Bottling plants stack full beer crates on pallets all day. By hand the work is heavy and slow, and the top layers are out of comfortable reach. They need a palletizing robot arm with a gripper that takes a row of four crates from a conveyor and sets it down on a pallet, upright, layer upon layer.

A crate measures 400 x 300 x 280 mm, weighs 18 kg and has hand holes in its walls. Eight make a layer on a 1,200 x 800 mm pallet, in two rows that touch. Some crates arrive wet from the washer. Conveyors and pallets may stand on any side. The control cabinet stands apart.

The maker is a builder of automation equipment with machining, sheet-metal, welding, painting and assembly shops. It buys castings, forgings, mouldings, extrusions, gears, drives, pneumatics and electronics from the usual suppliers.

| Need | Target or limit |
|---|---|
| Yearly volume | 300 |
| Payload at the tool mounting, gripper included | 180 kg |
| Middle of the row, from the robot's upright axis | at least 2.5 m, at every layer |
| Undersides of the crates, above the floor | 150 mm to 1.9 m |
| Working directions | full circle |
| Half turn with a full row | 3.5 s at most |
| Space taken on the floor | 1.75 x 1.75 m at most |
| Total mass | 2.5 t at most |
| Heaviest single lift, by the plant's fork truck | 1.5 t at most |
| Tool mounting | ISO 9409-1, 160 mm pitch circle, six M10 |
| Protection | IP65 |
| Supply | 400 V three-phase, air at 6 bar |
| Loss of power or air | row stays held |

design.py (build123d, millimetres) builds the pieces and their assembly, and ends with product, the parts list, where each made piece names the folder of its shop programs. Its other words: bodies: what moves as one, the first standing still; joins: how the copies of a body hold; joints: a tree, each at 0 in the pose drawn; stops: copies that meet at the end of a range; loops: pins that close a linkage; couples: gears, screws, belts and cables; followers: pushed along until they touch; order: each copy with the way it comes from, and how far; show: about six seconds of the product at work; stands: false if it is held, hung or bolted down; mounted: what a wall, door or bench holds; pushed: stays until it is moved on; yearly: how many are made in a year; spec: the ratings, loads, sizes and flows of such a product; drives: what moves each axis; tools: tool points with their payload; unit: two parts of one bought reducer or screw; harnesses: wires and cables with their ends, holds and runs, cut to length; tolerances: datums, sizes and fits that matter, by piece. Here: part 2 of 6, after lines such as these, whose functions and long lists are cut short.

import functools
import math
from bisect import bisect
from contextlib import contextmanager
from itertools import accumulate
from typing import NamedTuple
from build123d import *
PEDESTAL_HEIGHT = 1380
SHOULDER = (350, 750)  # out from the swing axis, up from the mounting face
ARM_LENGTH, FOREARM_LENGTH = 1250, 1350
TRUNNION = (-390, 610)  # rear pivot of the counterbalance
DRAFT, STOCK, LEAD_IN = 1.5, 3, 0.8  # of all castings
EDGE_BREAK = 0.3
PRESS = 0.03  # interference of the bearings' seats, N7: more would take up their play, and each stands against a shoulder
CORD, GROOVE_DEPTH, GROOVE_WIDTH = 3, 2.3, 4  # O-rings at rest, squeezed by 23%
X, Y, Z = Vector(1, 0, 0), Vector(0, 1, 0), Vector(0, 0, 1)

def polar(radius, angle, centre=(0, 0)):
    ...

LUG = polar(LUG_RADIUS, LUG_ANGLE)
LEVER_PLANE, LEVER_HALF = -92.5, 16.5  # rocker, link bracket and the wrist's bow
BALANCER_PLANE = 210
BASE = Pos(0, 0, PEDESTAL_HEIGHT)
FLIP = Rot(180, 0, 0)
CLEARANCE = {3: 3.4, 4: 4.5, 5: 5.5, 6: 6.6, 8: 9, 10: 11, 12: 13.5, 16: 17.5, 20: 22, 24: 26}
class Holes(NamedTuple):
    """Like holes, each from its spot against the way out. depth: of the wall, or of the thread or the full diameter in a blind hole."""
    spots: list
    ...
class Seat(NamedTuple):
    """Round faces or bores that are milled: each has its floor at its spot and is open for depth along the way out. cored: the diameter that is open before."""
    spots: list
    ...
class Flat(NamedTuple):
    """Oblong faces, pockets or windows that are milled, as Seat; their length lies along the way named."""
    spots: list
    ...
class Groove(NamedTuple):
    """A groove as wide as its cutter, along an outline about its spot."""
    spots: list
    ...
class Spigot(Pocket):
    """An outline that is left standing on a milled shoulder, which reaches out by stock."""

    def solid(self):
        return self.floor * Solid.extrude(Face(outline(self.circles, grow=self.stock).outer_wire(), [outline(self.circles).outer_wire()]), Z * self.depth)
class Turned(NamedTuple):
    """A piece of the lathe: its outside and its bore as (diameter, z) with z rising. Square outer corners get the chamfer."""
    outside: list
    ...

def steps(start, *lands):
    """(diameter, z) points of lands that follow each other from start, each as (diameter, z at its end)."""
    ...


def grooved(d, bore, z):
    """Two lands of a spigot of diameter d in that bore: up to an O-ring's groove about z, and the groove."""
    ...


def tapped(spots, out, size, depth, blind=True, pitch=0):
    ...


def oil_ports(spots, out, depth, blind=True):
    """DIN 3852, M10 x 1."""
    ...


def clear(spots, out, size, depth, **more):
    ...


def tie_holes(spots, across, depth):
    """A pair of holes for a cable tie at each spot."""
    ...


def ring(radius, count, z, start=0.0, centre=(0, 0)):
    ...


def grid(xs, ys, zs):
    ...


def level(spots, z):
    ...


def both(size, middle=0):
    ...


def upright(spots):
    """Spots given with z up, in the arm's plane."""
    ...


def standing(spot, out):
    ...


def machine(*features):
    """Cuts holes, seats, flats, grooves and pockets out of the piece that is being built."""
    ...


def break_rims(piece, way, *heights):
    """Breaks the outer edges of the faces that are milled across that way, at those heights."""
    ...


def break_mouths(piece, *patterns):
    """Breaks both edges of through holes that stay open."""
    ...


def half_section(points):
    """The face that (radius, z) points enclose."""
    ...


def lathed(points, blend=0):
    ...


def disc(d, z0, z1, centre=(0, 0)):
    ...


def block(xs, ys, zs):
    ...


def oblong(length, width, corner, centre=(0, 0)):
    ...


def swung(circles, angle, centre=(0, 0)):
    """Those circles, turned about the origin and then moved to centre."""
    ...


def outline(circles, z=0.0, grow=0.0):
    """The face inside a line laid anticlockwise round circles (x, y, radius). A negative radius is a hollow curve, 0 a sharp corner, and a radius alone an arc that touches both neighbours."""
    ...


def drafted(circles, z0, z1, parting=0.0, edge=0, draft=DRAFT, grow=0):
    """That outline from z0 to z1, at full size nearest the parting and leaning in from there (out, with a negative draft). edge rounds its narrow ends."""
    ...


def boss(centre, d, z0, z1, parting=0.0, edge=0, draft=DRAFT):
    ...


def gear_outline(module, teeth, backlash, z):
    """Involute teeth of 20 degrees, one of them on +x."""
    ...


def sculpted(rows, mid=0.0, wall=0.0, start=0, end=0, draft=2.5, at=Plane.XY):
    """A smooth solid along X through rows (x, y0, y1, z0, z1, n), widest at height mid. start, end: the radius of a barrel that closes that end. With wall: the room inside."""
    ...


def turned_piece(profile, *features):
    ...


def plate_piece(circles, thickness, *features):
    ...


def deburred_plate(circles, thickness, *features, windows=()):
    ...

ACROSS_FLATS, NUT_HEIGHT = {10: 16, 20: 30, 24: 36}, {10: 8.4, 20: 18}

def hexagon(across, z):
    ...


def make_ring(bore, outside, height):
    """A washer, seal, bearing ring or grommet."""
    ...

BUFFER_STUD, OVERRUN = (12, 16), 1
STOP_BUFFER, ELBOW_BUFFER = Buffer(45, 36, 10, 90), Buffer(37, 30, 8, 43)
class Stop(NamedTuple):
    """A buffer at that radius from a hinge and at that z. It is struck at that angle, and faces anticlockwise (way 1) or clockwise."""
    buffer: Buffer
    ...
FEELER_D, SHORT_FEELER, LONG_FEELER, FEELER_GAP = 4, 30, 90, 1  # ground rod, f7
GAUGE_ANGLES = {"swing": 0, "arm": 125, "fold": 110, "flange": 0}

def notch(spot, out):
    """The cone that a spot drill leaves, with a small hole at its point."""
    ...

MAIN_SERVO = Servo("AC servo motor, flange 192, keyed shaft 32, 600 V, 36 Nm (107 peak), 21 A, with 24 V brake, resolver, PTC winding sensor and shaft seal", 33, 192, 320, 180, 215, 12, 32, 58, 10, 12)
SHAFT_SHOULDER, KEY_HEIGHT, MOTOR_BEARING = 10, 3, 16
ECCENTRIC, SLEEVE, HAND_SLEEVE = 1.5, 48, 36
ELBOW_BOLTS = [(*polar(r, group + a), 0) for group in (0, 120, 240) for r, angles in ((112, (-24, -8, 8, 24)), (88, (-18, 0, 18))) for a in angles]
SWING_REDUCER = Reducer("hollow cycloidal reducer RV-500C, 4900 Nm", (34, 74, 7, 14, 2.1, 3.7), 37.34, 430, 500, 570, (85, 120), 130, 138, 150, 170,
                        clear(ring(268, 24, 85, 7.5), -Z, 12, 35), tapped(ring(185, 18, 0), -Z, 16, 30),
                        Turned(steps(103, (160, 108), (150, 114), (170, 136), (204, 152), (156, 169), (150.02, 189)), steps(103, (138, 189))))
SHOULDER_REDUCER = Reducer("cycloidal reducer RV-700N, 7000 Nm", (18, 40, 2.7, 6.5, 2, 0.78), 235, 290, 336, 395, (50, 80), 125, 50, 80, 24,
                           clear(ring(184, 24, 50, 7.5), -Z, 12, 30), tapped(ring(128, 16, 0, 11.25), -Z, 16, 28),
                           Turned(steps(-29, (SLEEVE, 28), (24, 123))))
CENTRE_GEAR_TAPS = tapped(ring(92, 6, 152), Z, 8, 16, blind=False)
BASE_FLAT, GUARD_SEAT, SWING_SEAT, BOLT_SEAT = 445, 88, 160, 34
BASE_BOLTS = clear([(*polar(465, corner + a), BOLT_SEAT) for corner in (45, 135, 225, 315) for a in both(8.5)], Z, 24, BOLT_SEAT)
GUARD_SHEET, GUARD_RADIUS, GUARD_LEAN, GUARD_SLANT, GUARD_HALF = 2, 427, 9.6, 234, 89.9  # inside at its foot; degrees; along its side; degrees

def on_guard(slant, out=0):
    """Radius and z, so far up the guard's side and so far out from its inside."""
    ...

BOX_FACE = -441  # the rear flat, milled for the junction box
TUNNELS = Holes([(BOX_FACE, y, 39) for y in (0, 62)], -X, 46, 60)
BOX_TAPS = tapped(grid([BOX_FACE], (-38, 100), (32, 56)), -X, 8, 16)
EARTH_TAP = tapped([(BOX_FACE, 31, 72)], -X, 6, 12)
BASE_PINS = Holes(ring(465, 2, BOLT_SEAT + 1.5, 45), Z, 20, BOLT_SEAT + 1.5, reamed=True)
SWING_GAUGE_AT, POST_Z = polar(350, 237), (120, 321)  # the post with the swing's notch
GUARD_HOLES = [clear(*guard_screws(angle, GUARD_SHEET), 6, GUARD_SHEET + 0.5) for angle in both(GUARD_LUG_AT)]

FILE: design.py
def make_swing_guard():
    with BuildPart() as guard:
        side = half_section([on_guard(0), on_guard(0, GUARD_SHEET), on_guard(GUARD_SLANT, GUARD_SHEET), on_guard(GUARD_SLANT)])
        revolve(Rot(0, 0, -GUARD_HALF) * side, Axis.Z, 2 * GUARD_HALF)
        machine(*GUARD_HOLES)
    return guard.part


TUBE_GROOVE = 14
CABLE_TUBE = Turned(steps(0, (145.9, 6), *grooved(137.9, SWING_REDUCER.bore, TUBE_GROOVE), (137.9, 22), (130, 216)), steps(0, (120, 216)), 1)


def make_cable_tube():
    return turned_piece(CABLE_TUBE)


# The swing axis' spur stage, 5 to 1
MODULE, PINION_TEETH, GEAR_TEETH, BACKLASH = 2.5, 23, 115, 0.1
GEAR_DISTANCE = MODULE * (PINION_TEETH + GEAR_TEETH) / 2
GEAR_WIDTH, PINION_HUB, PINION_LENGTH = 28, 18, 50
GEAR_WEB, GEAR_RECESS = 15, 236
GEAR_BEARING, GEAR_BEARING_AT = (150, 190, 20), 329  # 61830: the input gear's second bearing, in the column and level with the pinion
GEAR_BLANK = Turned(steps(0, (MODULE * (GEAR_TEETH + 2), GEAR_WIDTH)), steps(0, (156, GEAR_WEB), (GEAR_RECESS, GEAR_WIDTH)), 0)
GEAR_BOLTS = clear(level(CENTRE_GEAR_TAPS.spots, GEAR_WEB), Z, 8, GEAR_WEB, sunk=9)
PINION_BLANK = Turned(steps(0, (SLEEVE, PINION_HUB), (MODULE * (PINION_TEETH + 2), PINION_LENGTH)), steps(0, (MAIN_SERVO.shaft, PINION_LENGTH)), 0)
KEYWAY_TO = MAIN_SERVO.shaft / 2 + KEY_HEIGHT + 0.3  # DIN 6885
PINION_WASHER = Turned(steps(0, (44, 4)), steps(0, (CLEARANCE[MAIN_SERVO.draw_screw], 4)))


def make_centre_gear():
    with BuildPart() as gear:
        extrude(gear_outline(MODULE, GEAR_TEETH, BACKLASH, 0), GEAR_WIDTH, dir=Z)
        revolve(half_section(Turned(GEAR_BLANK.inside, chamfer=0).points()), Axis.Z, mode=Mode.SUBTRACT)
        machine(GEAR_BOLTS)
    return gear.part


def make_swing_pinion():
    with BuildPart() as pinion:
        extrude(gear_outline(MODULE, PINION_TEETH, BACKLASH, PINION_HUB), PINION_LENGTH - PINION_HUB, dir=Z)
        add(disc(SLEEVE, 0, PINION_HUB))
        Hole(MAIN_SERVO.shaft / 2)
        add(block((0, KEYWAY_TO), both(MAIN_SERVO.key / 2), (0, PINION_LENGTH)), mode=Mode.SUBTRACT)
    return pinion.part


def make_pinion_washer():
    return turned_piece(PINION_WASHER)


# ---------------------------------------------------------------- pedestal
TOP_PLATE, TOP_THICKNESS, TOP_SEAT = oblong(1260, 1340, 4), 25, 23
FOOT_PLATE, FOOT_THICKNESS, FOOT_AT = oblong(230, 1560, 4), 20, 615
WALL, FRONT_WALL_AT, SIDE_WALL_AT = 10, 660, 590  # outer faces
WALL_HEIGHT = PEDESTAL_HEIGHT - TOP_SEAT - FOOT_THICKNESS
FRONT_WALL, SIDE_WALL = oblong(1240, WALL_HEIGHT, 0), oblong(2 * (FRONT_WALL_AT - WALL), WALL_HEIGHT, 0)
TOP_WINDOW = oblong(520, 300, 100, (-115, 0))  # the swing's cable loop hangs through it, and it drains the base
TOP_FACE = Spigot(Plane.XY.offset(TOP_SEAT), [(0, 0, 400)], TOP_THICKNESS - TOP_SEAT, 102)  # the ring under the base is faced flat once the pedestal is welded
TOP_CLAMPING = Holes(ring(360, 4, TOP_THICKNESS, 45), Z, 9, TOP_THICKNESS)  # for the fixture
TOP_TAPS = tapped(level(BASE_BOLTS.spots, TOP_SEAT), Z, 24, TOP_SEAT, blind=False)
TOP_PINS = BASE_PINS._replace(spots=level(BASE_PINS.spots, TOP_SEAT), depth=TOP_SEAT)
ANCHOR_HOLES = clear(grid([30], (-560, 0, 560), [FOOT_THICKNESS]), Z, 20, FOOT_THICKNESS)
SIGN_AT, SIGN_THICKNESS = 495, 2
SIGN = oblong(1180, 215, 4, (0, SIGN_AT))
SIGN_HOLES = clear(grid(both(570), both(90, SIGN_AT), [SIGN_THICKNESS]), Z, 5, SIGN_THICKNESS)
SIGN_TAPS = tapped(level(SIGN_HOLES.spots, WALL), Z, 5, WALL, blind=False)
# The swing's cable loop is laid, looked over and renewed through a hatch in the wall under the junction box. Clamps on three bars hold it
HATCH, HATCH_COVER, HATCH_THICKNESS = oblong(600, 900, 100), oblong(680, 980, 20), 2
HATCH_HOLES = clear(grid(both(320), (-470, -160, 160, 470), [HATCH_THICKNESS]) + grid([0], both(470), [HATCH_THICKNESS]), Z, 5, HATCH_THICKNESS)
HATCH_TAPS = tapped(level(HATCH_HOLES.spots, WALL), Z, 5, WALL, blind=False)
LOOP_HOLDS, LOOP_Y = {"fall": (-300, -300), "low": (-300, -860), "rise": (0, -860)}, (-15, 28)  # x and z from the mounting face; y of the drives' bundle and of the gripper's
CABLE_BAR, CABLE_BAR_HALF = (40, 15), FRONT_WALL_AT - WALL
CABLE_BAR_TAPS = tapped(grid(LOOP_Y, [0], [0]), Z, 8, CABLE_BAR[1], blind=False)


def make_pedestal_top():
    return deburred_plate(TOP_PLATE, TOP_THICKNESS, TOP_CLAMPING, TOP_FACE, TOP_TAPS, TOP_PINS, windows=[TOP_WINDOW])


def make_pedestal_foot():
    return deburred_plate(FOOT_PLATE, FOOT_THICKNESS, ANCHOR_HOLES)


def make_pedestal_front():
    return deburred_plate(FRONT_WALL, WALL)


def make_pedestal_side():
    return plate_piece(SIDE_WALL, WALL, SIGN_TAPS)


def make_hatch_wall():
    return deburred_plate(SIDE_WALL, WALL, HATCH_TAPS, windows=[HATCH])


def make_hatch_cover():
    return deburred_plate(HATCH_COVER, HATCH_THICKNESS, HATCH_HOLES)


def make_cable_bar():
    with BuildPart() as bar:
        add(block(both(CABLE_BAR_HALF), both(CABLE_BAR[0] / 2), (-CABLE_BAR[1], 0)))
        machine(CABLE_BAR_TAPS)
    return bar.part


def make_sign_plate():
    return deburred_plate(SIGN, SIGN_THICKNESS, SIGN_HOLES)


# ---------------------------------------------------------------- junction box and resolver box: floor on z = 0, open toward +z, y up
JUNCTION_SIZE, RESOLVER_SIZE, BOX_WALL, BOX_CORNER, LID = (204, 168, 148), (150, 144, 124), 7, 14, 5
ON_BASE = Plane((BOX_FACE, 31, 88), -Y, -X).location
JUNCTION = BASE * ON_BASE
RESOLVER_AT = (JUNCTION_SIZE[0] / 2, 4, 84)
RESOLVER = JUNCTION * Plane(RESOLVER_AT, -Z, X).location


def seen_from(frame, spots):
    return [tuple((frame.inverse() * Pos(p)).position) for p in spots]


def lid_taps(size):
    return tapped(grid(both(size[0] / 2 - 11), both(size[1] / 2 - 11), [size[2]]), Z, 5, 14)


def lid_holes(size):
    return clear(level(lid_taps(size).spots, LID), Z, 5, LID)


def box_room(size, grow=0):
    """The outline of a box's inside, which passes inside the screw bosses."""
    x, y = (side / 2 - BOX_WALL - 12 for side in size[:2])
    return [(i * (x - a), j * (y - b), 12 + grow) for i, j in ((-1, -1), (1, -1), (1, 1), (-1, 1)) for a, b in ((0, 13), (13, 0))[::i * j]]


def lid_groove(size):
    """The lid seats on the rim and squeezes the foam cord by a third."""
    return Groove([(0, 0, size[2])], Z, box_room(size, 3.2), CORD, 2)


JUNCTION_TOP = JUNCTION_SIZE[1] / 2
MOTOR_SOCKET_AT = (22, JUNCTION_TOP, 108)
HAN_SCREWS, HAN_CUTOUT = (130, 32), (108, 35)  # bulkhead housing Han 24B
MOTOR_SOCKET_TAPS = tapped(grid(both(HAN_SCREWS[0] / 2, MOTOR_SOCKET_AT[0]), [JUNCTION_TOP], both(HAN_SCREWS[1] / 2, MOTOR_SOCKET_AT[2])), Y, 4, 10)
SOCKET_HOLES = tapped([(x, JUNCTION_TOP, z) for x, z in ((20, 48), (-59, 68), (-66, 112))], Y, 20, 14, blind=False, pitch=1.5)  # data, gripper signals, air
GROMMET_HOLES = [Holes([spot], Z, d, BOX_WALL) for spot, d in zip(level(seen_from(ON_BASE, TUNNELS.spots), BOX_WALL), (42, 32))]
JUNCTION_BOLTS = clear(level(seen_from(ON_BASE, BOX_TAPS.spots), BOX_WALL), Z, 8, BOX_WALL)
EARTH_HOLE = clear(level(seen_from(ON_BASE, EARTH_TAP.spots), BOX_WALL), Z, 6, BOX_WALL)
RESOLVER_BOLTS = clear(grid(both(50), both(32), [BOX_WALL]), Z, 6, BOX_WALL)
RESOLVER_TAPS = tapped(seen_from(RESOLVER.inverse() * JUNCTION, level(RESOLVER_BOLTS.spots, 0)), X, 6, 14, blind=False)
BOX_WINDOW = (80, 100)
JUNCTION_CUTS = [Flat([(0, 0, JUNCTION_SIZE[2])], Z, 230, 194, STOCK),
                 Flat([(0, JUNCTION_TOP, 74)], Y, 230, 160, 7),
                 Flat([Vector(MOTOR_SOCKET_AT) - Y * 14], Y, *HAN_CUTOUT, 14, 7),
                 MOTOR_SOCKET_TAPS, SOCKET_HOLES,
                 Flat([(RESOLVER_AT[0], 0, 74)], X, 160, 190, 7, along=Z),
                 Flat([Vector(RESOLVER_AT) - X * 14], X, *BOX_WINDOW, 14, along=Z),
                 RESOLVER_TAPS, lid_taps(JUNCTION_SIZE), lid_groove(JUNCTION_SIZE)]
RESOLVER_CUTS = [Flat([(0, 0, RESOLVER_SIZE[2])], Z, 170, 164, STOCK), lid_taps(RESOLVER_SIZE), lid_groove(RESOLVER_SIZE), Flat([(0, 0, BOX_WALL + 1)], -Z, *BOX_WINDOW, BOX_WALL + 1)]
BOARD_SIZE, BOARD_CORNER, BOARD_THICKNESS, BOARD_PILLAR = (110, 100), 3, 1.6, 10
BOARD_HOLES = Holes(grid(both(50), both(45), [BOARD_THICKNESS]), Z, 3.2, BOARD_THICKNESS, screw=3)
BOARD_TAPS = tapped(level(BOARD_HOLES.spots, LID), Z, 3, LID, blind=False)


def box_casting(size, pads=0):
    """An open box with a screw boss in each corner. pads: stock on its +x and +y walls."""
    length, width, height = size
    with BuildPart() as box:
        add(drafted(oblong(length + pads, width + pads, BOX_CORNER, (pads / 2, pads / 2)), 0, height + STOCK, height + STOCK, edge=3))
        add(drafted(box_room(size), BOX_WALL, height + STOCK, height + STOCK, edge=3), mode=Mode.SUBTRACT)
    return box.part


def junction_casting():
    return box_casting(JUNCTION_SIZE, 2 * STOCK)


def make_junction_box():
    with BuildPart() as box:
        add(junction_casting())
        machine(*JUNCTION_CUTS, *GROMMET_HOLES, JUNCTION_BOLTS, EARTH_HOLE)
    return box.part


def make_resolver_box():
    with BuildPart() as box:
        add(box_casting(RESOLVER_SIZE))
        machine(*RESOLVER_CUTS, RESOLVER_BOLTS)
    return box.part


def make_junction_lid():
    return plate_piece(oblong(*JUNCTION_SIZE[:2], BOX_CORNER), LID, lid_holes(JUNCTION_SIZE))


def make_resolver_lid():
    return plate_piece(oblong(*RESOLVER_SIZE[:2], BOX_CORNER), LID, lid_holes(RESOLVER_SIZE), BOARD_TAPS)


def make_lid_gasket(size):
    groove = lid_groove(size)
    line = outline(groove.circles, CORD / 2 - groove.depth).outer_wire()
    with BuildPart() as gasket:
        sweep(Plane(line @ 0, z_dir=line % 0) * outline([(0, 0, CORD / 2)]), line)
    return gasket.part


# Each cable has a hole of its own in a grommet, as (x, y, diameter), and is pressed in through a slit.
GROMMET_LENGTH, GROMMET_OVERSIZE = 14, {"drive": 1.8, "supply": 3, "arm": 4}  # so that its seat squeezes the rubber by a tenth or more
POWER_D, HAND_POWER_D, RESOLVER_D, TRUNK_D, AIR_D = 12.5, 8.5, 5.4, 7.4, 10
DRIVE_CABLES = [*((*polar(8.4, a), POWER_D) for a in (0, 120, 240)), (*polar(14.5, 180), HAND_POWER_D), *((*polar(15.5, a), RESOLVER_D) for a in (45, 75, 285, 315))]
SUPPLY_CABLES, ELBOW_CABLES = [(-4.5, 0, AIR_D), (6, 0, TRUNK_D)], [(-3.5, 0, POWER_D), (7.5, 0, RESOLVER_D)]


def make_grommet(d, length, cables):
    return turned_piece(Turned(steps(0, (d, length)), chamfer=2), *(Holes([(x, y, length)], Z, size, length) for x, y, size in cables))


EARTH_THREAD, EARTH_COLLAR = 16, 10


def make_earth_stud():
    """The wire's ring lies between its collar and its nut."""
    with BuildPart() as stud:
        extrude(hexagon(13, 0), EARTH_COLLAR, dir=Z)
        add(disc(EARTH_TAP.d, -EARTH_THREAD, EARTH_COLLAR + 9))
        extrude(hexagon(10, EARTH_COLLAR + 1.2), 6, dir=Z)
    return stud.part


def make_resolver_board():
    return plate_piece(oblong(*BOARD_SIZE, BOARD_CORNER), BOARD_THICKNESS, BOARD_HOLES)


MOTOR_SOCKET_HOLES = clear(grid(both(HAN_SCREWS[0] / 2), both(HAN_SCREWS[1] / 2), [4]), Z, 4, 4)


def make_motor_socket():
    """Han-Modular 24B bulkhead housing with its hood and locking levers."""
    with BuildPart() as socket:
        extrude(outline(oblong(140, 45, 4)), 4, dir=Z)
        extrude(outline(oblong(118, 43, 5)), 30, dir=Z)
        add(drafted(oblong(120, 45, 8), 30, 98, edge=5))
        add(standing((0, 0, 70), Y) * disc(36, 0, 50))
        add([block(both(9, x), both(28), (14, 44)) for x in both(40)])
        add(block(both(49), both(14), (-14, 0)))  # the insert
        machine(MOTOR_SOCKET_HOLES)
    return socket.part


def make_round_socket():
    """An M23 socket or an air coupling, with an M20 x 1.5 thread."""
    with BuildPart() as socket:
        extrude(hexagon(27, 0), 8, dir=Z)
        revolve(half_section(Turned(steps(-14, (20, 4), (23, 30), (27, 55))).points()), Axis.Z)
    return socket.part


# ---------------------------------------------------------------- rotating column, in the arm's plane
UPWARD = Plane((0, 0, 0), Y, Z)  # rows rise along y; their second and third sizes run against x
COLUMN_ROWS = [(345, -345, 345, -335, 205, (2, 2.1)), (385, -325, 330, -318, 122, (2.4, 2.4)), (450, -330, 315, -303, 84, (3, 2.8)), (530, -415, 270, -290, 45, (3.5, 3)),
               (620, -518, 170, -275, 27, (4, 3.2)), (750, -566, 10, -255, 24, (4, 3.2)), (860, -535, -120, -232, 24, (4, 3.2)), (930, -470, -215, -195, 23, (4, 3)), (962, -400, -290, -120, 20, (3, 2.5)),
               (970, -362, -330, -25, 12, (2.5, 2.2))]
COLUMN_ROOM_ROWS = [(372, -296, 300, -298, 112, (2.1, 2.2)), (450, -305, 290, -285, 62, (2.6, 2.6)), (530, -382, 240, -272, 24, (3, 2.8)), (620, -486, 140, -257, -14, (4, 3)),
                    (750, -542, -22, -237, -18, (4, 3)), (860, -508, -150, -212, -18, (4, 3)), (925, -440, -245, -170, -18, (4, 2.8))]
FOOT_D, FOOT_Y, COLUMN_SEAT = 750, (324, 364), SWING_SEAT + SWING_REDUCER.rim_z[1]
GEAR_ROOM = [(0, 240), (246, 240), (244, 316), (208, 346), (114, 346), (110, GEAR_BEARING_AT - STOCK), (92, GEAR_BEARING_AT - STOCK), (91, 346), (70, 346), (70, 400), (0, 400)]
MOTOR_BAY = [(-117, 393, 20), (225, 393, 20), (205, 530, 40), (222, 640, -60), (135, 890, 20), (-117, 890, 20)]
BAY_WALL, SWING_MOTOR_SEAT, SHOULDER_MOTOR_SEAT, SHOULDER_SEAT = -48, 370, -14, 25
TAIL = [(-440, 402, 28), (-250, 385, 25), (120, 760, 30), (-10, 745, 25), -500, (*TRUNNION, 58)]
RIDGE, BUFFER_AT, BUFFER_SEAT, BUFFER_SIZE = [(15, 800, 30), (168, 955, 32)], (130, 925), 60, (130, 52, 40)
BUFFER_BACK = swung(oblong(104, 56, 10, (STOCK - BUFFER_SIZE[0] / 2 - 52, -6)), 45, BUFFER_AT)  # the step of the ridge that takes the buffer's thrust
SHOULDER_RANGE, FORWARD_STOP = (0, 129), Stop(STOP_BUFFER, 230, 76, 215, 1)  # the arm's angle from level
FORWARD_TAP = FORWARD_STOP.tap(1, SHOULDER)
GAUGE_LUG, GAUGE_AT = [(238, 935, 10), (298, 955, 10), (270, 999, 10), (228, 999, 10), (212, 985, 10)], (242, 982)
OUTRIGGER_AT, OUTRIGGER_END = (-370, 406), 302
OUTRIGGER = [(x, OUTRIGGER_AT[1], 34) for x in both(62, OUTRIGGER_AT[0])]  # solid, 179 x 55 at its ends
OUTRIGGER_BOLTS = [spot[:2] for spot in OUTRIGGER]
BRACKET_BOLTS, BRACKET_SEAT = [(-300, 625), (-250, 625), (160, 958)], LEVER_PLANE + LEVER_HALF
TRUNNION_SEAT, PIN_D = 180, 40
FIT_BOLT = (24, 80, 25, 41)  # DIN 609: thread, length, and its shank's diameter and length
TRAY_SEAT = 352
TRAY_TAPS = tapped(upright([(-50, -332, TRAY_SEAT), (110, -318, TRAY_SEAT), (215, -258, TRAY_SEAT)]), Y, 8, 32, blind=False)
TIE_PLATE_TAPS = tapped([(x, SWING_MOTOR_SEAT, -303) for x in (20, 85)], Y, 6, 12)
SWING_MOTOR_AT = (0, SWING_MOTOR_SEAT, -GEAR_DISTANCE)
SWING_GAUGE = tapped(upright([(*SWING_GAUGE_AT, TRAY_SEAT)]), Y, 12, 32, blind=False)
SWING_OIL = oil_ports([(-150, TRAY_SEAT + 4, 174)], Y, 34, blind=False)
ARM_NOTCH_Z = 68  # the long feeler passes the lug: one cartridge takes the probe on the motor's side, the other guides the tip
SHOULDER_GAUGES = [tapped([(*GAUGE_AT, ARM_NOTCH_Z - FEELER_GAP - LONG_FEELER)], -Z, 12, 16), tapped([(*GAUGE_AT, 45)], Z, 12, 16)]
SHOULDER_BOLTS = clear([(SHOULDER[0] + x, SHOULDER[1] + y, SHOULDER_MOTOR_SEAT) for x, y, _ in SHOULDER_REDUCER.carrier_bolts.spots], -Z, 16, SHOULDER_SEAT - SHOULDER_MOTOR_SEAT, sunk=17)
TUBE_SEAL, TUBE_SEAL_AT = (130, 160, 12), GEAR_BEARING_AT + GEAR_BEARING[2] + 1
COLUMN_RESTS = oblong(70, 52, 10, (5, 344))  # flats on the foot's rim, and holes, for the fixture
COLUMN_CLAMPING = [Holes(level([(-425, 470), (-425, 535), (-320, 520), (-200, 650), (-150, 675)], 18), Z, 8, 36), Holes([(272, 974, 47)], Z, 8, 72),
                   Holes([(-215, 358, -285), (215, 358, -285), (165, 358, 318), (-125, 356, 332)], Y, 8, 40)]
COLUMN_CUTS = [
    # underside
    Seat([(0, COLUMN_SEAT, 0)], -Y, 590, STOCK, 486),
    Seat([(0, COLUMN_SEAT + 13, 0)], -Y, SWING_REDUCER.case, 13, 486, fit=True, seal=True),
    Seat([(0, GEAR_BEARING_AT, 0)], -Y, 226, STOCK, 180),
    Seat([(0, GEAR_BEARING_AT + GEAR_BEARING[2], 0)], -Y, GEAR_BEARING[1], GEAR_BEARING[2], 138, fit=True),
    Seat([(0, TUBE_SEAL_AT, 0)], -Y, 178, 1, 138),
    Seat([(0, TUBE_SEAL_AT + TUBE_SEAL[2], 0)], -Y, *TUBE_SEAL[1:], 138, fit=True),
    tapped(upright(level(SWING_REDUCER.case_bolts.spots, COLUMN_SEAT)), -Y, 12, 24),
    # top of the foot
    Flat([(0, SWING_MOTOR_SEAT + 2, -308)], Y, 206, 64, 11),
    Flat([(0, SWING_MOTOR_SEAT, -204)], Y, 204, 268, STOCK + 1),
    Seat([Vector(SWING_MOTOR_AT) - Y * 5], Y, MAIN_SERVO.spigot, 5, fit=True),
    Seat([Vector(SWING_MOTOR_AT) - Y * 26], Y, 68, 21),
    tapped(upright(ring(MAIN_SERVO.bolt_circle / 2, 4, SWING_MOTOR_SEAT, 45, (0, GEAR_DISTANCE))), Y, 12, 29),
    Seat(TRAY_TAPS.spots + SWING_GAUGE.spots, Y, 32, 7), Seat(SWING_OIL.spots, Y, 24, 6), TRAY_TAPS, SWING_GAUGE, SWING_OIL, TIE_PLATE_TAPS,
    # arm side
    Seat([(*SHOULDER, SHOULDER_SEAT + 5)], Z, 376, STOCK + 2, 280),
    Seat([(*SHOULDER, SHOULDER_SEAT)], Z, SHOULDER_REDUCER.carrier, 5, fit=True),
    Seat([(*SHOULDER, SHOULDER_SEAT - 43)], Z, 56, 43),
    Seat([(*SHOULDER, SHOULDER_SEAT - 12)], Z, 68, 12, 56, fit=True),
    Seat([(*TRUNNION, TRUNNION_SEAT)], Z, 88, STOCK, 32),
    Seat([(*TRUNNION, TRUNNION_SEAT - 42)], Z, PIN_D, 42, 32, fit=True),
    Flat([(*polar(10, 45, BUFFER_AT), BUFFER_SEAT)], Z, BUFFER_SIZE[0] + 20, 100, BUFFER_SIZE[2], along=Vector(polar(1, 45))),
    tapped([(*BUFFER_AT, BUFFER_SEAT)], Z, 12, 22), FORWARD_TAP,
    *(Seat(gauge.spots, gauge.out, 26, STOCK) for gauge in SHOULDER_GAUGES), *SHOULDER_GAUGES, Holes(SHOULDER_GAUGES[1].spots, Z, 8, 68),
    Flat([(249, 1018, -26)], Z, 24, 110, 74, along=Y),
    # motor side
    Seat([(*SHOULDER, SHOULDER_MOTOR_SEAT)], -Z, 290, STOCK + 1, 50),
    Seat([(*SHOULDER, SHOULDER_MOTOR_SEAT + 5)], -Z, MAIN_SERVO.spigot, 5, 50, fit=True),
    tapped(ring(MAIN_SERVO.bolt_circle / 2, 4, SHOULDER_MOTOR_SEAT, 45, SHOULDER), -Z, 12, 24), SHOULDER_BOLTS,
    Seat(level(BRACKET_BOLTS, BRACKET_SEAT), -Z, 48, STOCK), tapped(level(BRACKET_BOLTS, BRACKET_SEAT), -Z, 16, 32),
    *(cut for side in (1, -1) for cut in (Flat([(*OUTRIGGER_AT, side * OUTRIGGER_END)], Z * side, 200, 70, STOCK), tapped(level(OUTRIGGER_BOLTS, side * OUTRIGGER_END), Z * side, FIT_BOLT[0], 62),
                                          Holes(level(OUTRIGGER_BOLTS, side * OUTRIGGER_END), Z * side, FIT_BOLT[2], 20, blind=True, reamed=True)))]

@functools.cache
def column_skin():
    with BuildPart() as skin:
        add(Rot(-90, 0, 0) * disc(FOOT_D, FOOT_Y[0] - 5, FOOT_Y[1] + 5))
        add(drafted(oblong(900, FOOT_Y[1] - FOOT_Y[0], 15, (0, sum(FOOT_Y) / 2)), -380, 380), mode=Mode.INTERSECT)
        add(Rot(-90, 0, 0) * disc(584, COLUMN_SEAT - STOCK, 335))
        add(drafted(COLUMN_RESTS, *both(FOOT_D / 2 + 1), draft=1.1))
        add(sculpted(COLUMN_ROWS, at=UPWARD))
        add(drafted(TAIL, -18, 18, edge=8))
        add(drafted(OUTRIGGER, *both(OUTRIGGER_END + STOCK), draft=1.2))
        add(boss(TRUNNION, 90, 0, TRUNNION_SEAT + STOCK))
        add(boss(SHOULDER, 372, -10, SHOULDER_SEAT + 5 + STOCK, -10))
        add(boss(SHOULDER, SHOULDER_REDUCER.carrier - 2 * STOCK, SHOULDER_SEAT + STOCK, 60, draft=-5), mode=Mode.SUBTRACT)
        add(drafted(RIDGE, -30, BUFFER_SEAT + STOCK, edge=3))
        add(drafted(BUFFER_BACK, BUFFER_SEAT - 10, BUFFER_SEAT + BUFFER_SIZE[2] - 2, edge=4))
        add(FORWARD_STOP.cast(FORWARD_STOP.lug(145, 54, SHOULDER), 0, FORWARD_STOP.z + STOP_BUFFER.d / 2 + 2))
        add(drafted(GAUGE_LUG, -25, 47, edge=3))
        for spot in BRACKET_BOLTS:
            add(boss(spot, 48, BRACKET_SEAT - STOCK, -5))
    return skin.part


@functools.cache
def column_room():
    with BuildPart() as room:
        add(sculpted(COLUMN_ROOM_ROWS, mid=-55, draft=0, at=UPWARD))
        add(disc(330, SHOULDER_MOTOR_SEAT - STOCK, 60, SHOULDER), mode=Mode.SUBTRACT)
        add(boss(SHOULDER, 340, -330, SHOULDER_MOTOR_SEAT - STOCK))
        add(drafted(MOTOR_BAY, -400, 0) & block(both(500), (0, 1000), (-400, BAY_WALL)))
        add(Rot(-90, 0, 0) * lathed(GEAR_ROOM))
    return room.part


def trunnion_room():
    return disc(PIN_D - 2 * STOCK, -40, TRUNNION_SEAT + 20, TRUNNION)


def make_column():
    with BuildPart() as column:
        add(column_skin())
        add([column_room(), trunnion_room()], mode=Mode.SUBTRACT)
        machine(*COLUMN_CLAMPING, *COLUMN_CUTS)
    return column.part


BUFFER_HOLE = clear([(0, 0, 40)], Z, 12, 40, sunk=18)


def make_buffer():
    with BuildPart() as buffer:
        add(drafted(oblong(*BUFFER_SIZE[:2], 10), 0, BUFFER_SIZE[2], edge=4))
        machine(BUFFER_HOLE, Seat([(0, 0, 22)], Z, 38, 18))
    return buffer.part


# The hose tray, in the column's frame with z up
TRAY_Z, TRAY_FLOOR, TRAY_RIM = 368, 6, 20
TRAY = [(-108, -245, 45), (160, -425, 170), (405, -170, 60), (245, -160, 48), -900]
TRAY_PAD = TRAY_Z + 10
TRAY_BOLTS = clear([(x, -z, TRAY_PAD) for x, _, z in TRAY_TAPS.spots], Z, 8, TRAY_PAD - TRAY_SEAT)
RING_BOLTS = clear([(245, -160, TRAY_Z), (400, -190, TRAY_Z)], -Z, 8, TRAY_PAD - TRAY_Z, cone=True)
TRAY_CUTS = [Seat(level(TRAY_BOLTS.spots + RING_BOLTS.spots, TRAY_PAD), Z, 36, STOCK), Seat(level(TRAY_BOLTS.spots, TRAY_SEAT), -Z, 32, STOCK), RING_BOLTS, TRAY_BOLTS]
TRAY_EAR = polar(176, 234, TRAY[1][:2])
TRAY_HOLES = [Holes([(135, -225, TRAY_Z + TRAY_FLOOR)], Z, 25, TRAY_FLOOR), Holes([(*polar(7, 234, TRAY_EAR), TRAY_Z + 12)], Z, 8, 12)]
TRAY_CAP = Turned(steps(-TRAY_FLOOR, (TRAY_HOLES[0].d + 1, 0), (58, 9)), chamfer=2)
TRAY_DRAINS = Holes([(160, -500, TRAY_Z + TRAY_FLOOR), (330, -220, TRAY_Z + TRAY_FLOOR), (-20, -260, TRAY_Z + TRAY_FLOOR)], Z, 6, TRAY_FLOOR)


@functools.cache
def tray_casting():
    with BuildPart() as tray:
        add(drafted(TRAY, TRAY_Z, TRAY_Z + TRAY_RIM, edge=4, draft=4))
        add(drafted(TRAY, TRAY_Z + TRAY_FLOOR, TRAY_Z + TRAY_RIM + 1, edge=12, draft=-55, grow=-30), mode=Mode.SUBTRACT)
        add(boss(TRAY_EAR, 34, TRAY_Z, TRAY_Z + 12, edge=2, draft=4))
        for spot in TRAY_BOLTS.spots + RING_BOLTS.spots:
            add(boss(spot, 32, TRAY_Z + 1, TRAY_PAD + STOCK, draft=4))
        for spot in TRAY_BOLTS.spots:
            add(boss(spot, 28, TRAY_SEAT - STOCK, TRAY_Z, TRAY_Z, draft=4))
    return tray.part


def make_hose_tray():
    with BuildPart() as tray:
        add(tray_casting())
        machine(*TRAY_CUTS, TRAY_DRAINS, *TRAY_HOLES)
        break_rims(tray, Z, TRAY_PAD)
        break_mouths(tray, TRAY_DRAINS)
    return tray.part


# The plate that the cables are tied to where they leave the column
TIE_SHEET, TIE_PLATE, TIES_AT = 5, oblong(210, 44, 6, (112, -6)), (142, 196)
TIE_PLATE_HOLES = [clear([(x, 0, TIE_SHEET) for x, _, _ in TIE_PLATE_TAPS.spots], Z, 6, TIE_SHEET), tie_holes(grid(TIES_AT, [-12], [TIE_SHEET]), X, TIE_SHEET)]


def make_tie_plate():
    return plate_piece(TIE_PLATE, TIE_SHEET, *TIE_PLATE_HOLES)


# Plates on the ends of the outrigger carry the fork-lift pockets, which are welded to them; the near one is also the counterbalance's outer bearing.
# Lifted with the arm and gripper as drawn, each plate turns on its two fit bolts with 5.2 kNm: 45 kN, or 92 MPa, on a shank, and 40 MPa of shear in the outrigger.
# Each plate's seat and all its fits are cut in one set-up once the pocket is welded on
SIDE_PLATE, PLATE_SEAT = 25, Flat([(OUTRIGGER_AT[0] + 5, OUTRIGGER_AT[1] - 4, 2)], -Z, 250, 72, 2)
PLATE_FACE = OUTRIGGER_END - PLATE_SEAT.depth
POCKET_SECTION, POCKET_WALL, POCKET_CORNER, POCKET_X, POCKET_Y = (100, 150), 10, 20, (-585, -80), 508
TRUNNION_PLATE = [(-462, 382, 10), (-265, 382, 10), (-275, 540, 20), (-380, 683, 12), (-428, 683, 12)]
POCKET_PLATE = oblong(210, 180, 10, (-365, 462))
PLATE_BOLTS = Seat(level(OUTRIGGER_BOLTS, SIDE_PLATE + 0.5), -Z, FIT_BOLT[2], SIDE_PLATE + 0.5 - PLATE_SEAT.depth, fit=True)
POCKET_PLATE_CUTS = [cut._replace(spots=[(x, y, SIDE_PLATE - z) for x, y, z in cut.spots], out=Z) for cut in (PLATE_SEAT, PLATE_BOLTS)]
TRUNNION_BORE = Seat([(*TRUNNION, SIDE_PLATE + 0.5)], -Z, PIN_D, SIDE_PLATE + 0.5, fit=True)
PLATE_CLAMPING, TRUNNION_CLAMPING = (Holes(spots, -Z, 9, SIDE_PLATE) for spots in (grid((-440, -290), [449], [0]), [(-402, 665, 0)]))  # for the fixture, clear of the pocket


def make_trunnion_plate():
    with BuildPart() as plate:
        add(deburred_plate(TRUNNION_PLATE, SIDE_PLATE, PLATE_CLAMPING, TRUNNION_CLAMPING, PLATE_SEAT, TRUNNION_BORE, PLATE_BOLTS))
        chamfer([edge for mouth in plate.faces().sort_by(Axis.Z)[-1].inner_wires() for edge in mouth.edges()], EDGE_BREAK)
    return plate.part


def make_pocket_plate():
    return deburred_plate(POCKET_PLATE, SIDE_PLATE, PLATE_CLAMPING, *POCKET_PLATE_CUTS)


def make_fork_pocket():
    with BuildPart() as pocket:
        with BuildSketch(Plane.YZ.offset(POCKET_X[0])):
            RectangleRounded(*POCKET_SECTION, POCKET_CORNER)
            offset(amount=-POCKET_WALL, mode=Mode.SUBTRACT)
        extrude(amount=POCKET_X[1] - POCKET_X[0])
        chamfer(pocket.faces().filter_by(Plane.YZ).edges(), EDGE_BREAK)
    return pocket.part


def make_fit_bolt():
    size, length, shank, shank_length = FIT_BOLT
    with BuildPart() as screw:
        revolve(half_section(Turned(steps(-length, (size, -shank_length), (shank, 0)), chamfer=0.4).points()), Axis.Z)
        extrude(hexagon(ACROSS_FLATS[size], 0), 0.625 * size, dir=Z)
    return screw.part


# ---------------------------------------------------------------- counterbalance, from its rear pivot along x; under the hood
# Oil on the rod side stands at 64 bar with the arm upright, where the accumulators hold 0.28 l in reserve, and at 116 with it level, where the rod's 27 kN take 5.6 kNm off the shoulder.
BORE, ROD_D, BLOCK_HALF = 63, 32, 42
BARREL_X, MANIFOLD_X = (59, 341), (333, 366)
# The manifold is bored wider than the piston's seal, which so passes the galleries untouched and enters the barrel by a cone of 20 degrees.
MANIFOLD_BORE = 68
BARREL = Turned(steps(BARREL_X[0], (76, BARREL_X[1])), steps(BARREL_X[0], (BORE, BARREL_X[1] - 4.5)) + [(BORE + 3.3, BARREL_X[1])])
EYE_BEARING, EYE_ROLLERS, EYE_SHOULDER, EYE_FACE = (40, 68, 38), 57, -19, 23  # SL04 5008: bore, outside, width. It bears 121 kN at rest, 3.5 times the hardest pull.
CYLINDER_EYE, CYLINDER_FOOT = [(0, 0, 46), (BARREL_X[0], -BLOCK_HALF, 0), (BARREL_X[0], BLOCK_HALF, 0)], 47
HOOD_TAPS = [tapped([(53, 0, BLOCK_HALF)], Z, 6, 11), tapped(grid([350], both(62), [BLOCK_HALF]), Z, 6, 11)]
CYLINDER_EYE_CUTS = [*(Flat([(CYLINDER_FOOT - 65, 0, side * EYE_FACE)], Z * side, 130, 140, BLOCK_HALF - EYE_FACE) for side in (1, -1)),
                     Seat([(0, 0, -EYE_FACE - 1)], Z, 60, 2 * EYE_FACE + 1), Seat([(0, 0, EYE_SHOULDER)], Z, EYE_BEARING[1] - PRESS, EYE_FACE - EYE_SHOULDER, 60, fit=True), HOOD_TAPS[0]]
BREATHER, HUB_ROOM = Holes([(BARREL_X[0], 0, -27)], X, 4, 14), Seat([(BARREL_X[0] - 15, 0, 0)], X, 37, 15)
PORT_X, GLAND_PITCH = 347, 62
ACCUMULATOR_PORTS = tapped(grid([MANIFOLD_X[0]], both(90), [0]), -X, 16, 14, pitch=1.5)
GLAND_TAPS = tapped(grid([MANIFOLD_X[1]], both(GLAND_PITCH / 2), both(GLAND_PITCH / 2)), X, 8, 18)
GALLERY = [Holes([(PORT_X, side * 112, 0)], Y * side, 9, 82) for side in (1, -1)]
GALLERY_TAPS = [oil_ports(hole.spots, hole.out, 11) for hole in GALLERY]
SERVICE_PORTS = oil_ports(grid([PORT_X], both(58), [-BLOCK_HALF]), -Z, 12)  # filling valve and gauge
MANIFOLD_CUTS = [Seat([(MANIFOLD_X[0] - 0.5, 0, 0)], X, MANIFOLD_BORE, 33.5, fit=True, seal=True), GLAND_TAPS, Seat([(BARREL_X[1], 0, 0)], -X, 76.2, BARREL_X[1] - MANIFOLD_X[0]), ACCUMULATOR_PORTS]
MANIFOLD_JIG = [*GALLERY, *GALLERY_TAPS, Holes(SERVICE_PORTS.spots, -Z, 5, BLOCK_HALF - 2), SERVICE_PORTS]
GLAND_X, GLAND_GROOVE, GLAND_FLANGE, GLAND_BORE = (354, 385), 359, 375, ROD_D + 0.5
# Seals and PTFE guide bands as (bore, outside, width), and where each one's groove begins; iron touches neither barrel nor rod.
ROD_BAND, ROD_SEAL, WIPER = (ROD_D, 35, 9.7), (ROD_D - 1, 39, 6), (ROD_D - 0.6, 40, 4)
PISTON_BAND, PISTON_SEAL = (60, BORE, 9.7), (47.5, BORE + 1.8, 6.3)  # ISO 10766, ISO 7425-1
GLAND_RINGS = [("Rod band", ROD_BAND, 356.5), ("Rod seal", ROD_SEAL, 369.5), ("Rod wiper", WIPER, 379)]
PISTON_RINGS = [("Piston seal", PISTON_SEAL, 5.5), ("Piston band", PISTON_BAND, 15.3)]
GLAND = Turned(steps(GLAND_X[0], *grooved(MANIFOLD_BORE - 0.05, MANIFOLD_BORE, GLAND_GROOVE), (MANIFOLD_BORE - 0.05, MANIFOLD_X[1]), (104, GLAND_FLANGE), (56, GLAND_X[1])),
               steps(GLAND_X[0], *(land for _, (_, d, width), z in GLAND_RINGS for land in ((GLAND_BORE, z), (d, z + width))), (GLAND_BORE, GLAND_X[1])), 0.3)
GLAND_BOLTS = clear(grid(both(GLAND_PITCH / 2), both(GLAND_PITCH / 2), [GLAND_FLANGE]), Z, 8, GLAND_FLANGE - MANIFOLD_X[1])
ROD_END_LENGTH, PISTON_AT, PISTON_LENGTH = 94, -474, 28  # from the pin in the lower arm; the arm meets its buffer 1 degree past level, and the piston the gland at 8
ROD_PITCH = 2  # M24 x 2 at both ends
# The piston is tapped blind, so that no oil passes along the thread. It is tightened to 200 Nm by its hexagon against the rod's flats, and locked by a set screw under the band.
# The flats lie on a neck behind a cone, which the gland's seals pass without touching them.
PISTON_ROD = Turned(steps(PISTON_AT + 4, (24, PISTON_AT + PISTON_LENGTH - 4), (21, PISTON_AT + PISTON_LENGTH), (ROD_D, -ROD_END_LENGTH - 27))
                    + steps(-ROD_END_LENGTH - 24, (30, -ROD_END_LENGTH), (21, 4 - ROD_END_LENGTH), (24, 36 - ROD_END_LENGTH)), chamfer=0.9)
PISTON_ROD_THREADS = [(PISTON_ROD.outside[0][1], PISTON_ROD.outside[1][1]), (PISTON_ROD.outside[-1][1], PISTON_ROD.outside[-2][1])]
ROD_FLATS = [Flat([(side * 27 / 2, 0, -ROD_END_LENGTH - 13)], X * side, 40, 17, 1.5, 6.5, Y) for side in (1, -1)]
PISTON_HUB = (34, 14)
PISTON = Turned(steps(-PISTON_HUB[1], (PISTON_HUB[0], 0), *(land for _, (d, _, width), z in PISTON_RINGS for land in ((BORE - 0.6, z), (d, z + width))), (BORE - 0.6, PISTON_LENGTH)), chamfer=0.3)
PISTON_HEXAGON = Spigot(Plane((0, 0, -1), X, -Z), [(x, y, 0) for x, y, _ in ring(30 / math.sqrt(3), 6, 0)], PISTON_HUB[1] - 1, 5)
PISTON_TAP = tapped([(0, 0, PISTON_LENGTH)], Z, 24, 27, pitch=ROD_PITCH)
PISTON_LOCK, LOCK_SCREW = tapped([(PISTON_BAND[0] / 2, 0, PISTON_RINGS[1][2] + PISTON_BAND[2] / 2)], X, 6, 19, blind=False), 16
# The rod's eye turns at every pick under 15 to 34 kN, on a sealed spherical roller bearing that bears 89 kN running and 85 at rest. It is greased through its outer ring.
# A screw through the hollow pin clamps the inner ring on a spacer.
LUG_BEARING, LUG_ROLLERS, LUG_PIN_HEAD, LUG_PIN_Z, SPACER_SEAT = (35, 72, 28), 54, 45, (165, 271), 180
ROD_END_RADIUS, ROD_END_HALF, ROD_END_TAPER = 47, 18, 18
ROD_END_NECK = (ROD_END_RADIUS - ROD_END_LENGTH * math.sin(math.radians(ROD_END_TAPER))) / math.cos(math.radians(ROD_END_TAPER))
ROD_END = [(0, 0, ROD_END_RADIUS), (-ROD_END_LENGTH, ROD_END_NECK, 0), (-ROD_END_LENGTH, -ROD_END_NECK, 0)]
ROD_END_TAP = tapped([(-ROD_END_LENGTH, 0, 0)], -X, 24, 39, pitch=ROD_PITCH)
ROD_END_CUTS = [Seat([(0, 0, -ROD_END_HALF - 1)], Z, 65, 2 * ROD_END_HALF + 1), Seat([(0, 0, -LUG_BEARING[2] / 2)], Z, LUG_BEARING[1] - PRESS, ROD_END_HALF + LUG_BEARING[2] / 2, 65, fit=True)]
GREASE_TAP = tapped([(*polar(-16, ROD_END_TAPER, polar(ROD_END_RADIUS, 90 + ROD_END_TAPER)), 0)], Vector(polar(1, 90 + ROD_END_TAPER)), 6, 7)
GREASE_WAY = Holes(GREASE_TAP.spots, GREASE_TAP.out, 3, 17)
EYE_SPACER = Turned(*(steps(SPACER_SEAT, (d, BALANCER_PLANE - LUG_BEARING[2] / 2)) for d in (LUG_PIN_HEAD - 1, LUG_BEARING[0] + 0.1)))
LUG_PIN = Turned(steps(LUG_PIN_Z[0], (LUG_BEARING[0] - 0.02, BALANCER_PLANE + LUG_BEARING[2] / 2), (LUG_PIN_HEAD - 0.02, LUG_PIN_Z[1])), steps(LUG_PIN_Z[0], (CLEARANCE[12], LUG_PIN_Z[1])), 0.8)
LUG_PIN_HOLE, LUG_WASHER = clear([(0, 0, LUG_PIN_Z[1])], Z, 12, LUG_PIN_Z[1] - LUG_PIN_Z[0]), (13, 37, 3)  # ISO 7093
TRUNNION_PIN = Turned(steps(TRUNNION_SEAT - 40, (PIN_D - 0.02, BALANCER_PLANE + EYE_SHOULDER + EYE_BEARING[2]), (52, PLATE_FACE), (PIN_D - 0.02, PLATE_FACE + SIDE_PLATE)), chamfer=1)


def make_cylinder_eye():
    with BuildPart() as eye:
        extrude(outline(CYLINDER_EYE), BLOCK_HALF, both=True)
        machine(*CYLINDER_EYE_CUTS, HUB_ROOM, BREATHER)
    return eye.part


def make_cylinder_barrel():
    return turned_piece(BARREL)


def make_manifold():
    with BuildPart() as manifold:
        add(block(MANIFOLD_X, both(112), both(BLOCK_HALF)))
        machine(*MANIFOLD_CUTS, *MANIFOLD_JIG, HOOD_TAPS[1])
    return manifold.part


def make_gland():
    return turned_piece(GLAND, GLAND_BOLTS)


def make_piston_rod():
    return turned_piece(PISTON_ROD, *ROD_FLATS)


def make_piston():
    return turned_piece(PISTON, PISTON_TAP, PISTON_HEXAGON, PISTON_LOCK)


def make_guide_band(bore, outside, width):
    with BuildPart() as band:
        add(make_ring(bore, outside, width))
        add(block((0, outside), both(1), (0, width)), mode=Mode.SUBTRACT)
    return band.part


def make_eye_spacer():
    return turned_piece(EYE_SPACER)


def make_trunnion_pin():
    return turned_piece(TRUNNION_PIN)


def make_rod_end():
    with BuildPart() as end:
        extrude(outline(ROD_END), ROD_END_HALF, both=True)
        machine(*ROD_END_CUTS, ROD_END_TAP, GREASE_TAP, GREASE_WAY)
    return end.part


def make_lug_pin():
    return turned_piece(LUG_PIN)


def make_grease_nipple():
    """DIN 3405, with a funnel head."""
    with BuildPart() as nipple:
        extrude(hexagon(7, 0), 3, dir=Z)
        add(disc(GREASE_TAP.d, -5, 0))
        add(lathed([(0, -5), (1, -5), (1, 1.5), (2.5, 3), (0, 3)]), mode=Mode.SUBTRACT)
    return nipple.part


def make_accumulator():
    with BuildPart() as vessel:
        add(lathed([(0, 14), (48, 14), (48, 180), (0, 180)], 40))
        extrude(hexagon(32, 0), 18, dir=Z)
        add([disc(16, -10, 0), disc(24, 175, 196)])
    return vessel.part


def make_pressure_gauge():
    return turned_piece(Turned(steps(-9, (10, 0), (16, 8), (50, 30))))


def make_filling_valve():
    with BuildPart() as valve:
        extrude(hexagon(17, 0), 8, dir=Z)
        revolve(half_section(Turned(steps(-9, (10, 4), (14, 16), (20, 36))).points()), Axis.Z)
    return valve.part


def make_o_ring(bore, cord):
    with BuildPart() as seal:
        Torus((bore + cord) / 2, cord / 2)
    return seal.part


# The hood's facets, taken inside its rounded edges: a point of each, and the way it faces.
HOOD_FACE = 72
HOOD_FACETS = [((0, 0, HOOD_FACE), (0, 0, 1)), ((0, 88, HOOD_FACE), (0, 11, 10)), ((0, -88, HOOD_FACE), (0, -11, 10)), ((0, 151, 3), (0, 12, 1)), ((0, -151, 3), (0, -12, 1)),
               ((376, 0, HOOD_FACE), (6, 0, 1)), ((-192, 0, 0), (-12, 0, 1)), ((-150, 0, HOOD_FACE), (-8, 0, 10)), ((-160, 140, 0), (-12, 3, 1)),
               ((-160, 138, 0), (-1, 12, 1)), ((-186, -80, 0), (-4, -12, 1)), ((20, 0, HOOD_FACE), (-1, 0, 12))]
HOOD_BAND = [((0, 0, HOOD_FACE - 3), (0, 0, 1)), ((0, 95, HOOD_FACE), (0, 11, 10)), ((0, 156, 3), (0, 12, 1)), ((44, 0, 0), (12, 0, 1)), ((0, 0, 0), (-12, 0, 1)), ((0, 60, 0), (0, -1, 0))]
HOOD_BEADS = [((70, 367), (78, 80)), ((150, 367), (-80, -78)), ((366, 368), (-58, 58))]
HOOD_EDGE, HOOD_WALL, HOOD_RIM = 7, 3.3, -62
HOOD_TOP = HOOD_FACE + HOOD_EDGE + HOOD_WALL
HOOD_PILLAR = HOOD_FACE + HOOD_EDGE - BLOCK_HALF
HOOD_HOLES = clear(level(HOOD_TAPS[0].spots + HOOD_TAPS[1].spots, HOOD_TOP), Z, 6, HOOD_WALL + 1)
HOOD_CUTS = [Seat([(0, 0, HOOD_TOP - 10)], Z, 60, 11), Flat([(387, 0, -40)], X, 122, 44, 30, along=Z)]


def hood_form(wall):
    """The hood as a solid: its inside with wall 0, its outside with the wall's thickness."""
    def faceted(facets):
        solid = block(both(500), both(500), (HOOD_RIM - 20, 200))
        for point, way in facets:
            solid = solid.split(Plane(point, z_dir=way), Keep.BOTTOM)
        return solid

    parts = [faceted(HOOD_FACETS), faceted(HOOD_BAND), *(block(xs, ys, both(4, HOOD_FACE)) for xs, ys in HOOD_BEADS)]
    shell, *relief = [part.offset_3d([], HOOD_EDGE + wall) for part in parts]
    return shell.fuse(*relief)


def make_hood():
    with BuildPart() as hood:
        add(hood_form(HOOD_WALL))
        add(hood_form(0), mode=Mode.SUBTRACT)
        split(bisect_by=Plane.XY.offset(HOOD_RIM))
        machine(*HOOD_CUTS, HOOD_HOLES)
    return hood.part


# ---------------------------------------------------------------- lower arm, from the shoulder along x
ARM_FACE, ARM_PARTING, ARM_WALL, SADDLE_TOP, DISH_FLOOR = 105, 140, 12, 272, 138
ARM_HEAD = (ARM_LENGTH, 0)
ARM_ROWS = [(-30, -185, 195, 114, 258, (3.4, 4)), (35, -218, 216, 110, 304, (3.2, 4)), (115, -226, 184, 109, 328, (3, 4)), (205, -224, 122, 108, 335, (2.8, 4)), (310, -215, 90, 108, 326, (2.6, 4)),
            (500, -196, 94, 108, 311, (2.6, 4)), (700, -172, 105, 108, 296, (2.6, 4)), (900, -147, 112, 108, 281, (2.7, 4)), (1050, -137, 120, 108, 260, (3, 4)),
            (1150, -141, 136, 109, 228, (3.6, 4)), (1230, -144, 144, 110, 198, (4, 4)), (1290, -125, 125, 114, 178, (4, 4))]
ARM_HUB, HUB_TOP = [(0, 0, 236)], 176
HUB_RIBS = [*(((polar(60, angle), polar(215, angle)), 181) for angle in (135, 250)), (((-97, 97), (-190, 35)), 180)]
ARM_NOTCH_LUG = oblong(50, 44, 8, (-168, -150))
SADDLE = [(*LUG, 62), (-260, 20, -205), (-30, -170, 32), (150, -120, 40), (130, 70, 40)]
SADDLE_RECESS = [(-85, 185, 88), (-120, -105, 75), (40, -35, 135)]
ROD_SLOT, ROD_SLOT_Z = [(*LUG, ROD_END_RADIUS + 5), (70, 335, 24), (-150, 340, 24), (-215, 140, 24)], both(28, BALANCER_PLANE)
ARM_STOP = (278, -40)  # meets the rear buffer 2 degrees past the range
ARM_NOTCH = tuple((Vector(GAUGE_AT) - Vector(SHOULDER)).rotate(Axis.Z, -GAUGE_ANGLES["arm"]))[:2]
ARM_DOG = FORWARD_STOP.dog(205, 258, 236, 24, OVERRUN - SHOULDER_RANGE[0])
# A rib on the inner side carries both of the elbow's buffers and its notch
FOLD_RANGE, RIB_ANGLE, RIB_Z, ELBOW_GAUGE_RADIUS = (-19, 161), 164, 60, 214  # fold: the lower arm's angle less the forearm's
ELBOW_STOPS = [Stop(ELBOW_BUFFER, 211, 82, RIB_ANGLE + 22 * side, side) for side in (-1, 1)]
STOP_RIB = [circle for stop in ELBOW_STOPS for circle in swung([(r, -stop.way * (ELBOW_BUFFER.length + 4), 4) for r in both(-18 * stop.way, stop.radius)], stop.angle, ARM_HEAD)]
RIB_TAPS = [stop.tap(-1, ARM_HEAD) for stop in ELBOW_STOPS]
ARM_NOTCHES = [notch((*ARM_NOTCH, ARM_NOTCH_Z), -Z), notch((*polar(ELBOW_GAUGE_RADIUS, RIB_ANGLE, ARM_HEAD), RIB_Z), -Z)]
CHANNEL = Pos(135, -54, SADDLE_TOP + 1) * Rot(0, 0, 3.2) * Rot(0, 4.3, 0)  # the floor of the hose channel
CHANNEL_WIDTH, CLAMP_SPACING = 118, 892
RAMP, RAMP_FLOOR = [(1020, -34, 12), (1160, -84, 12), (1160, 76, 12), (1020, 26, 12)], Plane((1050, 0, 204), z_dir=(0.48, 0, 1))  # from the channel into the dish
SADDLE_ROOM = [(0, -145, 35), (110, -100, 40), (110, 55, 40), (11, 141, 28), (-33, 115, 28), -400]
ARM_PADS = [(300, 46, 302), (345, 46, 299), (300, -150, 317), (350, -146, 313)]  # for the user's own fittings
ARM_WINDOWS = [[(x, -38, 42) for x in both(60, 430)], [(940, -13, 42)]]  # core windows on the inner side, a round one where the arm is slim


def on_channel(xs):
    return [tuple((CHANNEL * Pos(x, 0, 0)).position) for x in xs]


CHANNEL_UP = Plane(CHANNEL).z_dir
COVER_X, COVER_PILLARS, COVER_HEIGHT = (42, 842), (110, 780), 60
CLAMP_PLATE, CLAMP_SHEET = oblong(34, 146, 8), 2.5  # under the lower clamp
CLAMP_PLATE_HOLES = [clear(grid([0], both(63), [CLAMP_SHEET]), Z, 8, CLAMP_SHEET), clear([(0, 0, CLAMP_SHEET)], Z, 8, CLAMP_SHEET)]
CHANNEL_TAPS = [tapped(on_channel((0, CLAMP_SPACING)) + seen_from(CHANNEL.inverse(), level(CLAMP_PLATE_HOLES[0].spots, 0)), CHANNEL_UP, 8, 20, blind=False),
                tapped(on_channel(COVER_PILLARS), CHANNEL_UP, 6, 20, blind=False)]
ARM_DRAINS = Holes([(360, -38, 256), (950, -13, 212)], Z, 8, 30)
ELBOW_REDUCER_AT = Pos(0, 0, ARM_FACE + 5) * Rot(0, 0, 60) * FLIP
HEAD_BOLTS = clear([(ARM_LENGTH + x, y, DISH_FLOOR) for x, y, _ in seen_from(ELBOW_REDUCER_AT.inverse(), ELBOW_BOLTS)], Z, 12, DISH_FLOOR - ARM_FACE - 5)
# A steel ring spreads the 60 kN of each screw over the casting, at 130 MPa; so tightened, the joint holds 15 kNm by friction
BOLT_RING = (150, 246, 6)
BOLT_RING_HOLES = clear([(x - ARM_LENGTH, y, BOLT_RING[2]) for x, y, _ in HEAD_BOLTS.spots], Z, 12, BOLT_RING[2])
CAP_BORE, CAP_GROOVE = 40, -15
ELBOW_CAP = Turned(steps(-22, *grooved(CAP_BORE - 0.05, CAP_BORE, CAP_GROOVE), (CAP_BORE - 0.05, 0), (128, 8), (76, 16), (40, 20)), chamfer=1.5)
ELBOW_CAP_HOLES = clear(ring(51, 6, 8), Z, 6, 8)
SHOULDER_OIL = oil_ports([(-130, y, 174) for y in both(48)], Z, 20, blind=False)
